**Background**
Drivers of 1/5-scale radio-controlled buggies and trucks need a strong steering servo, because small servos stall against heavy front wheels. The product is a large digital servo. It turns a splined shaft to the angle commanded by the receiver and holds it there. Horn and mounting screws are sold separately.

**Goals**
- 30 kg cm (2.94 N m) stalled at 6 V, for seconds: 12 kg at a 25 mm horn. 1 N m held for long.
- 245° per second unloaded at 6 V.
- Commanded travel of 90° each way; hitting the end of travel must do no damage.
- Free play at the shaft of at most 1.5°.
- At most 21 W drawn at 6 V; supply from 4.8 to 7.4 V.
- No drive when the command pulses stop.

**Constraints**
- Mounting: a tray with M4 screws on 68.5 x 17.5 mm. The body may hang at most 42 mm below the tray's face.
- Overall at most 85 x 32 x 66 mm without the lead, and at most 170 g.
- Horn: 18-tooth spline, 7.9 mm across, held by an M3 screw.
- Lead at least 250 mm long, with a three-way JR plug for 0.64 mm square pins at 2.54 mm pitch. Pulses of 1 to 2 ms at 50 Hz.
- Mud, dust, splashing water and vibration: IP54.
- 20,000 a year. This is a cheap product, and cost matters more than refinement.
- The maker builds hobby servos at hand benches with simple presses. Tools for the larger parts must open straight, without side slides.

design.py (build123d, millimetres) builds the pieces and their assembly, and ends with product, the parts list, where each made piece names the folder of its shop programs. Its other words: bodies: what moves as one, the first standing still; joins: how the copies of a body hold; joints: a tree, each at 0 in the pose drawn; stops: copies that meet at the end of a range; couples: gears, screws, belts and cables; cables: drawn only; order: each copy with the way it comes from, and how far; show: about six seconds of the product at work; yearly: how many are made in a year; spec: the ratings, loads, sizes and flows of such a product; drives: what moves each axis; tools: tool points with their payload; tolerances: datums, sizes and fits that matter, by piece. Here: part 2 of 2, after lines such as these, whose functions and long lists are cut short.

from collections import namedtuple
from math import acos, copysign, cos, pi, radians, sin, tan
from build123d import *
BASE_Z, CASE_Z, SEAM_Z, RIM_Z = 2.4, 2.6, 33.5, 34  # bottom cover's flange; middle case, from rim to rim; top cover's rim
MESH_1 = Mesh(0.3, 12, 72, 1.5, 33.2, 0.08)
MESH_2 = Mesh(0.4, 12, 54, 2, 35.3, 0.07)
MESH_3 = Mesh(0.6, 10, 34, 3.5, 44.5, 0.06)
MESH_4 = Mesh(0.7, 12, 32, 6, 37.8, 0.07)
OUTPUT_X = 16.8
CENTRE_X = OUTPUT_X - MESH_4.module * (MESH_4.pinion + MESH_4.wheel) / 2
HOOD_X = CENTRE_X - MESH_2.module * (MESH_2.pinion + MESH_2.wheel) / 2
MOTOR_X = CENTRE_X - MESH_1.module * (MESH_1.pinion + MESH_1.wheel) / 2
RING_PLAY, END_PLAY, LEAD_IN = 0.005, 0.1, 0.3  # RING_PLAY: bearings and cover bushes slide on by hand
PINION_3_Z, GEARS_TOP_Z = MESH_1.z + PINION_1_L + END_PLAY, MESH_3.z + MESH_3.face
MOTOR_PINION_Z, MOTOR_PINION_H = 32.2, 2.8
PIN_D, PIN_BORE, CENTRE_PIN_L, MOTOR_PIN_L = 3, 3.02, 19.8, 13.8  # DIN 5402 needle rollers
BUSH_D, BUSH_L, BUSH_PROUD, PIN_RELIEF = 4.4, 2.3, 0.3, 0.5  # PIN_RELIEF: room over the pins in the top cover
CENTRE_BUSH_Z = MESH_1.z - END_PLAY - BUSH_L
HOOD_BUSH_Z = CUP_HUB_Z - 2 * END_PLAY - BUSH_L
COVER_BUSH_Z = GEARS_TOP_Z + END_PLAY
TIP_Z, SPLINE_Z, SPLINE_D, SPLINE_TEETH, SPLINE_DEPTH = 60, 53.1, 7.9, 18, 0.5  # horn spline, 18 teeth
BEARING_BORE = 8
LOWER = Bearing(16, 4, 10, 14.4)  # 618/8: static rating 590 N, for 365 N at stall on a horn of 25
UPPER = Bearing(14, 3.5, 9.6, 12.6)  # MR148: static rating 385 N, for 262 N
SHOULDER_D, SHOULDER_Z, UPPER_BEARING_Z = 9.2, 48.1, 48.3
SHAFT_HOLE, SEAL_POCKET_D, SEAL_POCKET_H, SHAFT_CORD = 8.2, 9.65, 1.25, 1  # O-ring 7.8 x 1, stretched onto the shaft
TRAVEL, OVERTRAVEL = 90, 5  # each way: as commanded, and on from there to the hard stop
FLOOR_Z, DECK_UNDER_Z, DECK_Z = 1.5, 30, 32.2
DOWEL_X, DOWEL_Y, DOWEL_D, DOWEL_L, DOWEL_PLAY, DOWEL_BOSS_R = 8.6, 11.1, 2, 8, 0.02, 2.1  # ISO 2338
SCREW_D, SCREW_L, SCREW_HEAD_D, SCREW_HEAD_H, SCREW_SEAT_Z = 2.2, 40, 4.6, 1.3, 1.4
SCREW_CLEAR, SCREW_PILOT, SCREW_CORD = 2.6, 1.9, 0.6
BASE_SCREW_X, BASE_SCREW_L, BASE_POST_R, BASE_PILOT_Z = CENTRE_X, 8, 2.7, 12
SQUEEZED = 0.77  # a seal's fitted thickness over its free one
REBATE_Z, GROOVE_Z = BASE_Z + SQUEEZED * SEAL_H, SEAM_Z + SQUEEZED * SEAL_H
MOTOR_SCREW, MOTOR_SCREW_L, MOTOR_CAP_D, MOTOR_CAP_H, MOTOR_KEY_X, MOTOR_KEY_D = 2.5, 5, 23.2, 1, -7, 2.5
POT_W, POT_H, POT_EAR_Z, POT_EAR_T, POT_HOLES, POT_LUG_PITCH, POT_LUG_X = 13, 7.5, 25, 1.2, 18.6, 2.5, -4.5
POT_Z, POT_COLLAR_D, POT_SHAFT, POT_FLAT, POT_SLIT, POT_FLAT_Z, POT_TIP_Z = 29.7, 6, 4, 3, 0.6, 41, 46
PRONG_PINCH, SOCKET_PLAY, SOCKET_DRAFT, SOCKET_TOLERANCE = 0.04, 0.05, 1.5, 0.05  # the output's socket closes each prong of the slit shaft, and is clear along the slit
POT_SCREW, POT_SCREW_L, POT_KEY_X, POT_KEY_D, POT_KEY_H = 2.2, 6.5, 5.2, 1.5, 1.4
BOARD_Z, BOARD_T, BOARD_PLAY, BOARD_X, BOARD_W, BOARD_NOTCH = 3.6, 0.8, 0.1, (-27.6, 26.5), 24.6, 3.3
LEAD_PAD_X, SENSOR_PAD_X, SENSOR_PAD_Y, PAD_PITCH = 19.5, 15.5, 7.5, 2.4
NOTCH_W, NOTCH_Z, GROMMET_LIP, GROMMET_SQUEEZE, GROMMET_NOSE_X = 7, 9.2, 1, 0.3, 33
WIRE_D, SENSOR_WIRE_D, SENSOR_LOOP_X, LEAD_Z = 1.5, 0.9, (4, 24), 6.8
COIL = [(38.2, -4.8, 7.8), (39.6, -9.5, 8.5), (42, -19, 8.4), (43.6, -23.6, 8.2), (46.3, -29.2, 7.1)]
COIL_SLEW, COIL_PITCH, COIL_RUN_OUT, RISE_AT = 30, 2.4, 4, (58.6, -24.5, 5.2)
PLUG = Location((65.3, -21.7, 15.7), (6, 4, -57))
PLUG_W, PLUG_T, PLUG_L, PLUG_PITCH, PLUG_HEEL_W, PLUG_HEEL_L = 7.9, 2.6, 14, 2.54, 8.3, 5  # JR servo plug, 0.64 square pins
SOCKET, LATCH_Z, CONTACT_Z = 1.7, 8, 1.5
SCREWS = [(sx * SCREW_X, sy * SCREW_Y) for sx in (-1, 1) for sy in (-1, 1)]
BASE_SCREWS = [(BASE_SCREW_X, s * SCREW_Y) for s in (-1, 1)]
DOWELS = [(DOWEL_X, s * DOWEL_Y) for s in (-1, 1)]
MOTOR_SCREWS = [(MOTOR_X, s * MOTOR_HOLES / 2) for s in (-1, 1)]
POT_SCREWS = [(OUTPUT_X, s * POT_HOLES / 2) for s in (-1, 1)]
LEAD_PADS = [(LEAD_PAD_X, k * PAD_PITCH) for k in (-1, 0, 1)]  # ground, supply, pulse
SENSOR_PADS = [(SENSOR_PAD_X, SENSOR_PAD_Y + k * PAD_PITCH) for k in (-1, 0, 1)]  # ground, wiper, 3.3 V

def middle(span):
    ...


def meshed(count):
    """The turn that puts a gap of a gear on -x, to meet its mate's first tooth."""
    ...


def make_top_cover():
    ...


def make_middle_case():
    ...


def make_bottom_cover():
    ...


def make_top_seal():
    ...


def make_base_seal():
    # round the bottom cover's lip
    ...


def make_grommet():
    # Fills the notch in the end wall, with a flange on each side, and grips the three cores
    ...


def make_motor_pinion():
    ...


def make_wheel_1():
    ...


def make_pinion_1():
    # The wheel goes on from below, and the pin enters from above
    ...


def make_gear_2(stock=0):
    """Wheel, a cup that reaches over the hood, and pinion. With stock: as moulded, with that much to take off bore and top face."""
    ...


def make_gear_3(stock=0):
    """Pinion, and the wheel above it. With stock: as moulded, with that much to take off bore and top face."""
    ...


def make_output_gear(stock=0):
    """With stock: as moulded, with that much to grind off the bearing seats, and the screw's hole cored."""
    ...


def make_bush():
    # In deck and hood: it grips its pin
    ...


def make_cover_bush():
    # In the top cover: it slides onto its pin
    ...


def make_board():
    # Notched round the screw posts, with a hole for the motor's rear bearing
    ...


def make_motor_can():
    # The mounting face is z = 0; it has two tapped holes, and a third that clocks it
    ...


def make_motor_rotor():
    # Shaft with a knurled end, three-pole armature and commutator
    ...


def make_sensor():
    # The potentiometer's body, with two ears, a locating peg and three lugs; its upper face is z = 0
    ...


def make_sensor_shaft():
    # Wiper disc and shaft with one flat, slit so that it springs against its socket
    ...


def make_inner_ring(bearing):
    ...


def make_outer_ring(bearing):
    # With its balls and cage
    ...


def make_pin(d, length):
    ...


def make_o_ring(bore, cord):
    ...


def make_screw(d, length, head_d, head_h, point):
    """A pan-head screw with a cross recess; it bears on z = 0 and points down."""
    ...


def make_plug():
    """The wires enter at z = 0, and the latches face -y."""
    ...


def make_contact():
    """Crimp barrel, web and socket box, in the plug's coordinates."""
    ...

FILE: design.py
# ======== Wiring

def lead_core(k):
    """The way of one core, k = -1 (brown), 0 or 1, as points and directions: board, grommet, coil, plug."""
    shift, plug = k * WIRE_D, Plane(PLUG)
    way = [(Vector(*LEAD_PADS[k + 1], BOARD_Z + BOARD_T), Vector(1, 0, 1.1)),
           (Vector(LEAD_PAD_X + 4.5, shift * 1.1, LEAD_Z - 0.05), Vector(1, -0.1 * k, 0.05)),
           (Vector(BOARD_X[1] + 0.4, shift, LEAD_Z), Vector(1, 0, 0)),
           (Vector(GROMMET_NOSE_X, shift, LEAD_Z), Vector(1, 0, 0)),
           (Vector(GROMMET_NOSE_X + 7.5, shift - 0.2, LEAD_Z - 2.6), Vector(1, 0, 0))]
    side, rise = Vector(1, 0, 0).rotate(Axis.Z, COIL_SLEW), Vector(0, 0, 1)
    along, turns = side.cross(rise), []
    for (x, y, r), (x1, y1, _) in zip(COIL, [*COIL[1:], (*(Vector(COIL[-1][:2]) + along * COIL_RUN_OUT),)]):
        centre = Vector(x, y, r + WIRE_D / 2)
        turns += [centre + side * r - along * COIL_PITCH / 4, centre + rise * r, centre - side * r + along * COIL_PITCH / 4,
                  Vector((x + x1) / 2, (y + y1) / 2, WIRE_D / 2)]
    for i, point in enumerate(turns[1:], 1):
        creep = (turns[min(i + 1, len(turns) - 1)] - turns[i - 1]).dot(along) / (pi * COIL[i // 4][2])
        way.append((point - along * shift, (rise, -side, -rise, side)[i % 4] + along * creep))
    way.insert(5, (turns[0] + Vector(1.8, shift, 1.5), rise - Vector(0, 0.1, 0)))
    way.append((Vector(RISE_AT) - plug.x_dir * shift, plug.origin - turns[-1]))
    way += [(plug.from_local_coords((-k * PLUG_PITCH, 0, z)), plug.z_dir) for z in (0, CONTACT_Z + 2)]
    return [["case", list(point), list(direction.normalized())] for point, direction in way]


def sensor_core(k):
    # From the board to one lug of the potentiometer: 55 long and folded twice, so that the board can lie beside the case
    (x, y), lug_y, lug_z, (left, right) = SENSOR_PADS[k + 1], k * POT_LUG_PITCH, POT_Z - POT_H - 2, SENSOR_LOOP_X
    low = BOARD_Z + BOARD_T + 3.5
    r, mid_y = (lug_z - low) / 4, middle((y, lug_y))
    way = [((x, y, BOARD_Z + BOARD_T), (0, 0, 1)), ((x - 3.5, y - 0.7, low), (-1, -0.4, 0)), ((left + r, mid_y + 1, low), (-1, -0.3, 0)),
           ((left, mid_y, low + r), (0, -0.2, 1)), ((left + r, mid_y - 0.5, low + 2 * r), (1, -0.1, 0)), ((right - r, lug_y + 0.5, low + 2 * r), (1, -0.1, 0)),
           ((right, lug_y, low + 3 * r), (0, 0, 1)), ((right - r, lug_y, lug_z), (-1, 0, 0)), ((OUTPUT_X + POT_LUG_X + 0.2, lug_y, lug_z), (-1, 0, 0))]
    return [["case", list(point), list(direction)] for point, direction in way]


if __name__ == "__main__":
    deck_bush, cover_bush, dowel, contact = make_bush(), make_cover_bush(), make_pin(DOWEL_D, DOWEL_L), make_contact()
    case_screw, base_screw = (make_screw(SCREW_D, length, SCREW_HEAD_D, SCREW_HEAD_H, 0.6) for length in (SCREW_L, BASE_SCREW_L))
    motor_screw, sensor_screw = make_screw(MOTOR_SCREW, MOTOR_SCREW_L, 5, 2.1, 0.3), make_screw(POT_SCREW, POT_SCREW_L, 4.2, 1.8, 1.8)
    screw_ring, flip = make_o_ring(SCREW_D, SCREW_CORD), (180, 0, 0)
    assembly = Compound(children=[
        Location((0, 0, 0)) * make_middle_case(),  # Middle case-1
        Location((0, 0, 0)) * make_top_cover(),  # Top cover-1
        Location((0, 0, 0)) * make_bottom_cover(),  # Bottom cover-1
        Location((0, 0, middle((SEAM_Z, GROOVE_Z)))) * make_top_seal(),  # Top seal-1
        Location((0, 0, middle((BASE_Z, REBATE_Z)))) * make_base_seal(),  # Base seal-1
        Location((0, 0, 0)) * make_grommet(),  # Grommet-1
        *[Location((x, y, SCREW_SEAT_Z), flip) * case_screw for x, y in SCREWS],  # Case screw
        *[Location((x, y, SCREW_SEAT_Z), flip) * base_screw for x, y in BASE_SCREWS],  # Base screw
        *[Location((x, y, SCREW_SEAT_Z + SQUEEZED * SCREW_CORD / 2)) * screw_ring for x, y in [*SCREWS, *BASE_SCREWS]],  # Screw seal
        *[Location((x, y, DECK_Z - DOWEL_L / 2)) * dowel for x, y in DOWELS],  # Dowel
        Location((CENTRE_X, 0, CENTRE_BUSH_Z)) * deck_bush,  # Bush-1
        Location((HOOD_X, 0, HOOD_BUSH_Z)) * deck_bush,  # Bush-2
        *[Location((x, 0, COVER_BUSH_Z + BUSH_L), flip) * cover_bush for x in (CENTRE_X, HOOD_X)],  # Cover bush
        Location((CENTRE_X, 0, CENTRE_BUSH_Z)) * make_pin(PIN_D, CENTRE_PIN_L),  # Centre pin-1
        Location((HOOD_X, 0, HOOD_BUSH_Z)) * make_pin(PIN_D, MOTOR_PIN_L),  # Short pin-1
        Location((MOTOR_X, 0, DECK_UNDER_Z)) * make_motor_can(),  # Motor can-1
        Location((MOTOR_X, 0, DECK_UNDER_Z)) * make_motor_rotor(),  # Motor rotor-1
        *[Location((x, y, DECK_Z)) * motor_screw for x, y in MOTOR_SCREWS],  # Motor screw
        Location((MOTOR_X, 0, MOTOR_PINION_Z)) * make_motor_pinion(),  # Motor pinion-1
        Location((CENTRE_X, 0, MESH_1.z), meshed(MESH_1.wheel)) * make_wheel_1(),  # Wheel 1-1
        Location((CENTRE_X, 0, MESH_1.z), meshed(MESH_2.pinion)) * make_pinion_1(),  # Pinion 1-1
        Location((HOOD_X, 0, MESH_2.z)) * make_gear_2(),  # Gear 2-1
        Location((CENTRE_X, 0, PINION_3_Z)) * make_gear_3(),  # Gear 3-1
        Location((OUTPUT_X, 0, MESH_4.z)) * make_output_gear(),  # Output gear-1
        Location((OUTPUT_X, 0, MESH_4.z)) * make_inner_ring(LOWER),  # Inner ring-1
        Location((OUTPUT_X, 0, MESH_4.z)) * make_outer_ring(LOWER),  # Outer ring-1
        Location((OUTPUT_X, 0, UPPER_BEARING_Z)) * make_inner_ring(UPPER),  # Upper inner ring-1
        Location((OUTPUT_X, 0, UPPER_BEARING_Z)) * make_outer_ring(UPPER),  # Upper outer ring-1
        Location((OUTPUT_X, 0, UPPER_BEARING_Z + UPPER.w + SEAL_POCKET_H - SHAFT_CORD / 2)) * make_o_ring(BEARING_BORE - 0.2, SHAFT_CORD),  # Shaft seal-1
        Location((OUTPUT_X, 0, POT_Z)) * make_sensor(),  # Potentiometer-1
        Location((OUTPUT_X, 0, POT_Z)) * make_sensor_shaft(),  # Potentiometer shaft-1
        *[Location((x, y, POT_EAR_Z - POT_EAR_T), flip) * sensor_screw for x, y in POT_SCREWS],  # Sensor screw
        Location((0, 0, BOARD_Z)) * make_board(),  # Board-1
        PLUG * make_plug(),  # Plug housing-1
        *[PLUG * Location((k * PLUG_PITCH, 0, 0)) * contact for k in (-1, 0, 1)],  # Contact
    ])

GREY, STEEL = "#54555b plastic", "case-hardening steel 16MnCr5"
MOTOR = "brushed DC motor 24.4 x 25, 6 V, 11500 rpm, 26.5 mN m and 5.3 A stalled, knurled shaft 2, nylon end cap"
SENSOR = "potentiometer 5 kOhm linear, 13 mm, 220 degrees, slit shaft 4 with one flat, locating peg"
LOWER_BEARING, UPPER_BEARING = "ball bearing 618/8, open, 8 x 16 x 4", "ball bearing MR148, open, 8 x 14 x 3.5"
ABOVE, BELOW = {"from": [0, 0, 1], "travel": 40}, {"from": [0, 0, -1], "travel": 50}
copies = lambda name, count: [f"{name}-{k + 1}" for k in range(count)]
hinge = lambda name, x: {"name": name, "type": "hinge", "on": "case", "moves": name, "at": [x, 0, MESH_4.z], "axis": [0, 0, 1]}

product = {
    "name": "Giant-size digital RC servo, 30 kg cm",
    "yearly": 20000,
    "pieces": {
        "Top cover": {"folder": "top_cover", "material": "PA6-GF30", "finish": GREY},
        "Middle case": {"folder": "middle_case", "material": "PA6-GF30", "finish": GREY},
        "Bottom cover": {"folder": "bottom_cover", "material": "PA6-GF30", "finish": GREY},
        "Top seal": {"folder": "top_seal", "material": "rubber NBR", "finish": "black rubber"},
        "Base seal": {"folder": "base_seal", "material": "rubber NBR", "finish": "black rubber"},
        "Grommet": {"folder": "grommet", "material": "rubber NBR", "finish": "black rubber"},
        "Bush": {"folder": "bush", "material": "brass C360", "finish": "brass"},
        "Cover bush": {"folder": "cover_bush", "material": "brass C360", "finish": "brass"},
        "Motor pinion": {"folder": "motor_pinion", "material": "brass C360", "finish": "brass"},
        "Wheel 1": {"folder": "wheel_1", "material": "brass C360", "finish": "brass"},
        "Pinion 1": {"folder": "pinion_1", "material": STEEL, "finish": "steel"},
        "Gear 2": {"folder": "gear_2", "material": STEEL, "finish": "steel"},
        "Gear 3": {"folder": "gear_3", "material": STEEL, "finish": "steel"},
        "Output gear": {"folder": "output_gear", "material": STEEL, "finish": "blackened steel"},
        "Board": {"folder": "board", "material": "FR4", "finish": "green plastic"},
        "Motor can": {"bought": MOTOR, "material": "steel", "finish": "zinc steel", "grams": 31,
                      "threads": [{"male": False, "d": MOTOR_SCREW, "pitch": 0.45, "from": [0, y, 0], "to": [0, y, -3.5]} for x, y in MOTOR_SCREWS]},
        "Motor rotor": {"bought": MOTOR, "material": "steel", "finish": "steel", "grams": 14},
        "Potentiometer": {"bought": SENSOR, "material": "PBT-GF30", "finish": "black plastic", "grams": 2.5},
        "Potentiometer shaft": {"bought": SENSOR, "material": "brass", "finish": "brass", "grams": 2},
        "Inner ring": {"bought": LOWER_BEARING, "material": "bearing steel 100Cr6", "finish": "steel", "grams": 0.9},
        "Outer ring": {"bought": LOWER_BEARING, "material": "bearing steel 100Cr6", "finish": "steel", "grams": 2.2},
        "Upper inner ring": {"bought": UPPER_BEARING, "material": "bearing steel 100Cr6", "finish": "steel", "grams": 0.6},
        "Upper outer ring": {"bought": UPPER_BEARING, "material": "bearing steel 100Cr6", "finish": "steel", "grams": 1.3},
        "Centre pin": {"bought": "hardened and ground pin 3 x 19.8, DIN 5402", "material": "bearing steel 100Cr6", "finish": "steel", "grams": 1.1},
        "Short pin": {"bought": "hardened and ground pin 3 x 13.8, DIN 5402", "material": "bearing steel 100Cr6", "finish": "steel", "grams": 0.8},
        "Dowel": {"bought": "ISO2338 2x8"},
        "Shaft seal": {"bought": "ORING 7.8x1", "material": "rubber NBR"},
        "Screw seal": {"bought": "ORING 2.2x0.6", "material": "rubber NBR"},
        "Case screw": {"bought": "thread-forming screw for plastics 2.2 x 40, low flanged pan head, cross recess", "material": "steel", "finish": "zinc steel", "grams": 1.2,
                       "threads": [{"male": True, "d": SCREW_D, "pitch": -1, "from": [0, 0, 12 - SCREW_L], "to": [0, 0, -SCREW_L]}]},
        "Base screw": {"bought": "thread-forming screw for plastics 2.2 x 8, low flanged pan head, cross recess", "material": "steel", "finish": "zinc steel", "grams": 0.35,
                       "threads": [{"male": True, "d": SCREW_D, "pitch": -1, "from": [0, 0, -1], "to": [0, 0, -BASE_SCREW_L]}]},
        "Motor screw": {"bought": "pan head screw M2.5 x 5 to ISO 7045, with a locking patch", "material": "steel", "finish": "zinc steel", "grams": 0.4,
                        "threads": [{"male": True, "d": MOTOR_SCREW, "pitch": 0.45, "from": [0, 0, 0], "to": [0, 0, -MOTOR_SCREW_L]}]},
        "Sensor screw": {"bought": "TAPPING 2.2x6.5"},
        "Plug housing": {"bought": "JR servo plug housing, 3 ways at 2.54", "material": "PA6", "finish": "#26262b plastic", "grams": 0.25},
        "Contact": {"bought": "crimp socket contact for 0.64 pins, gold plated, 3 A, 5 A peak", "material": "phosphor bronze", "finish": "gold", "grams": 0.1},
    },
    # The rings that go with the output slide onto it, are shut in by shoulders and turn with it by friction
    "bodies": {
        "case": ["Middle case-1"],
        "output": ["Output gear-1", "Outer ring-1", "Upper inner ring-1", "Potentiometer shaft-1"],
        "gear 3": ["Gear 3-1"],
        "gear 2": ["Gear 2-1"],
        "gear 1": ["Wheel 1-1", "Pinion 1-1"],
        "motor": ["Motor rotor-1", "Motor pinion-1"],
    },
    "joins": [
        ["Wheel 1-1", "Pinion 1-1", "press"], ["Motor pinion-1", "Motor rotor-1", "press"],
        ["Inner ring-1", "Middle case-1", "press"], ["Upper outer ring-1", "Top cover-1", "press"],
        ["Centre pin-1", "Bush-1", "press"], ["Short pin-1", "Bush-2", "press"],
        *[[c, "Middle case-1", "press"] for c in copies("Bush", 2) + copies("Dowel", 2)],
        *[[c, "Top cover-1", "press"] for c in copies("Cover bush", 2)],
        ["Motor can-1", "Board-1", "solder"],
        *[[c, "Plug housing-1", "snap"] for c in copies("Contact", 3)],
    ],
    "joints": [{**hinge("output", OUTPUT_X), "range": [-TRAVEL, TRAVEL]},
               hinge("gear 3", CENTRE_X), hinge("gear 2", HOOD_X), hinge("gear 1", CENTRE_X), hinge("motor", MOTOR_X)],
    "stops": [{"joint": "output", "at": s * (TRAVEL + OVERTRAVEL), "between": ["Output gear-1", "Top cover-1"]} for s in (-1, 1)],
    "couples": [
        {"follows": "gear 3", "drive": "output", "ratio": -MESH_4.wheel / MESH_4.pinion, "between": ["Gear 3-1", "Output gear-1"]},
        {"follows": "gear 2", "drive": "gear 3", "ratio": -MESH_3.wheel / MESH_3.pinion, "between": ["Gear 2-1", "Gear 3-1"]},
        {"follows": "gear 1", "drive": "gear 2", "ratio": -MESH_2.wheel / MESH_2.pinion, "between": ["Pinion 1-1", "Gear 2-1"]},
        {"follows": "motor", "drive": "gear 1", "ratio": -MESH_1.wheel / MESH_1.pinion, "between": ["Motor pinion-1", "Wheel 1-1"]},
    ],
    # The motor's current is limited to 3.9 A from 6 V up, which gives 19.5 mN m; x 245 x 64% = 3.06 N m stalled, and a third of it for long.
    # Without drag, 11500 rpm / 245 = 282 degrees a second, for the 245 wanted. The controller brakes the motor before the ends of the travel
    "drives": [{"joint": "output", "by": ["Motor can-1", "Motor rotor-1"], "rated": 1, "peak": 2.94, "speed": 245, "brake": False}],
    # The 12 kg are the stall rating, as servos are sold: a side force on a horn of 25 mm, borne for seconds; 4 kg are carried for long.
    # The horn isn't sold with the servo, so they stand at the spline
    "tools": [{"on": "Output gear-1", "at": [OUTPUT_X, 0, TIP_Z], "payload_kg": 12}],
    # Rails: +6V (4.8 to 7.4 V; 3.4 A at most) comes from the receiver by the red core to J1 and returns by the brown one;
    #   +3V3 (10 mA) comes from regulator U2 and feeds controller U1 and the potentiometer.
    # Motor: H-bridge Q1 to Q4 (6.7 A), with gate transistors Q5 and Q6; its tags are soldered through the board at M1.
    # Overload: U1 reads shunt R10 and thermistor R13, chops the motor's current at 3.9 A, and folds it back to 1.4 A after 2 s or when the motor is hot.
    #   From current and duty it also holds the draw from the supply to 3.4 A.
    # Potentiometer: three cores from RV1's pads, the wiper to U1's converter. Command: the orange core, through R9 to U1.
    # There is no holding brake, fan or stop button: when the pulses cease, all four switches open and the shaft goes limp.
    "cables": [
        *[{"d": WIRE_D, "finish": f"{colour} plastic", "through": lead_core(k)} for k, colour in ((-1, "#6b3a30"), (0, "#e0322a"), (1, "#f7901e"))],
        *[{"d": SENSOR_WIRE_D, "finish": f"{colour} plastic", "through": sensor_core(k)} for k, colour in ((-1, "black"), (0, "white"), (1, "red"))],
    ],
    "order": [
        {"put": ["Middle case-1"]},
        {"put": ["Bush-1"], **ABOVE},
        {"group": "short pin", "steps": [{"put": ["Bush-2"]}, {"put": ["Short pin-1"], **ABOVE}]},
        {"put": ["@short pin"], **ABOVE},  # a mandrel in the motor's pilot backs the hood
        {"put": ["Inner ring-1", "Outer ring-1"], **ABOVE},
        {"group": "gear 1", "steps": [{"put": ["Pinion 1-1"]}, {"put": ["Wheel 1-1"], **BELOW}]},
        {"put": ["@gear 1"], "path": [[0, 0, 0.5], [0, 13, 0], [0, 0, 30]]},
        {"put": ["Centre pin-1", *copies("Dowel", 2)], **ABOVE},  # gear 1 is now captive, and the case may be turned over
        {"put": ["Potentiometer-1", "Potentiometer shaft-1"], **BELOW},  # with its three cores soldered on
        {"put": copies("Sensor screw", 2), **BELOW},
        {"group": "motor", "steps": [{"put": ["Motor can-1", "Motor rotor-1"]}, {"put": ["Motor pinion-1"], **ABOVE}]},
        {"put": ["@motor"], **BELOW},
        {"put": copies("Motor screw", 2), **ABOVE},
        {"put": ["Gear 2-1"], **ABOVE},
        {"put": ["Output gear-1"], **ABOVE},
        {"put": ["Gear 3-1"], **ABOVE},
        # The upper bearing is pressed to its shoulder by its outer ring, and shuts the greased shaft seal in its pocket.
        {"group": "top", "steps": [{"put": ["Top cover-1"]}, {"put": [*copies("Cover bush", 2), "Shaft seal-1", "Top seal-1"], **BELOW},
                                   {"put": ["Upper inner ring-1", "Upper outer ring-1"], **BELOW}]},
        {"put": ["@top"], **ABOVE},  # teeth, pins and spline are greased first; the seal rides over the spline's rounded crests
        # The lead is threaded through the grommet, and it and the sensor's cores are soldered to the board beside the case; the motor's tags follow.
        {"put": ["Grommet-1", "Board-1"], **BELOW},
        {"group": "base", "steps": [{"put": ["Bottom cover-1"]}, {"put": ["Base seal-1"], **ABOVE}]},
        {"put": ["@base"], **BELOW},
        {"put": copies("Screw seal", 6), **BELOW},
        {"put": copies("Case screw", 4) + copies("Base screw", 2), **BELOW},
        {"put": ["Plug housing-1"], "from": list(PLUG.z_axis.direction), "travel": 20},
        {"put": copies("Contact", 3), "from": list(-PLUG.z_axis.direction), "travel": 14},
    ],
    "show": [{"move": {"output": angle}, "seconds": seconds} for angle, seconds in ((45, 0.8), (-45, 1.1), (TRAVEL, 1.4), (-TRAVEL, 1.7), (0, 1))],
    "tolerances": {"Output gear": {"features": [{"at": [POT_SHAFT / 2 - PRONG_PINCH, 0, POT_TIP_Z - LEAD_IN - MESH_4.z], "size": [-SOCKET_TOLERANCE, SOCKET_TOLERANCE]}]}},
    "spec": {"grams": 150, "volts": 6, "watts": 21, "ip": 54, "mates": [["Output gear-1", "M3"]],
             "loads": [{"joint": "output", "newton_metres": 2.94}]},
}
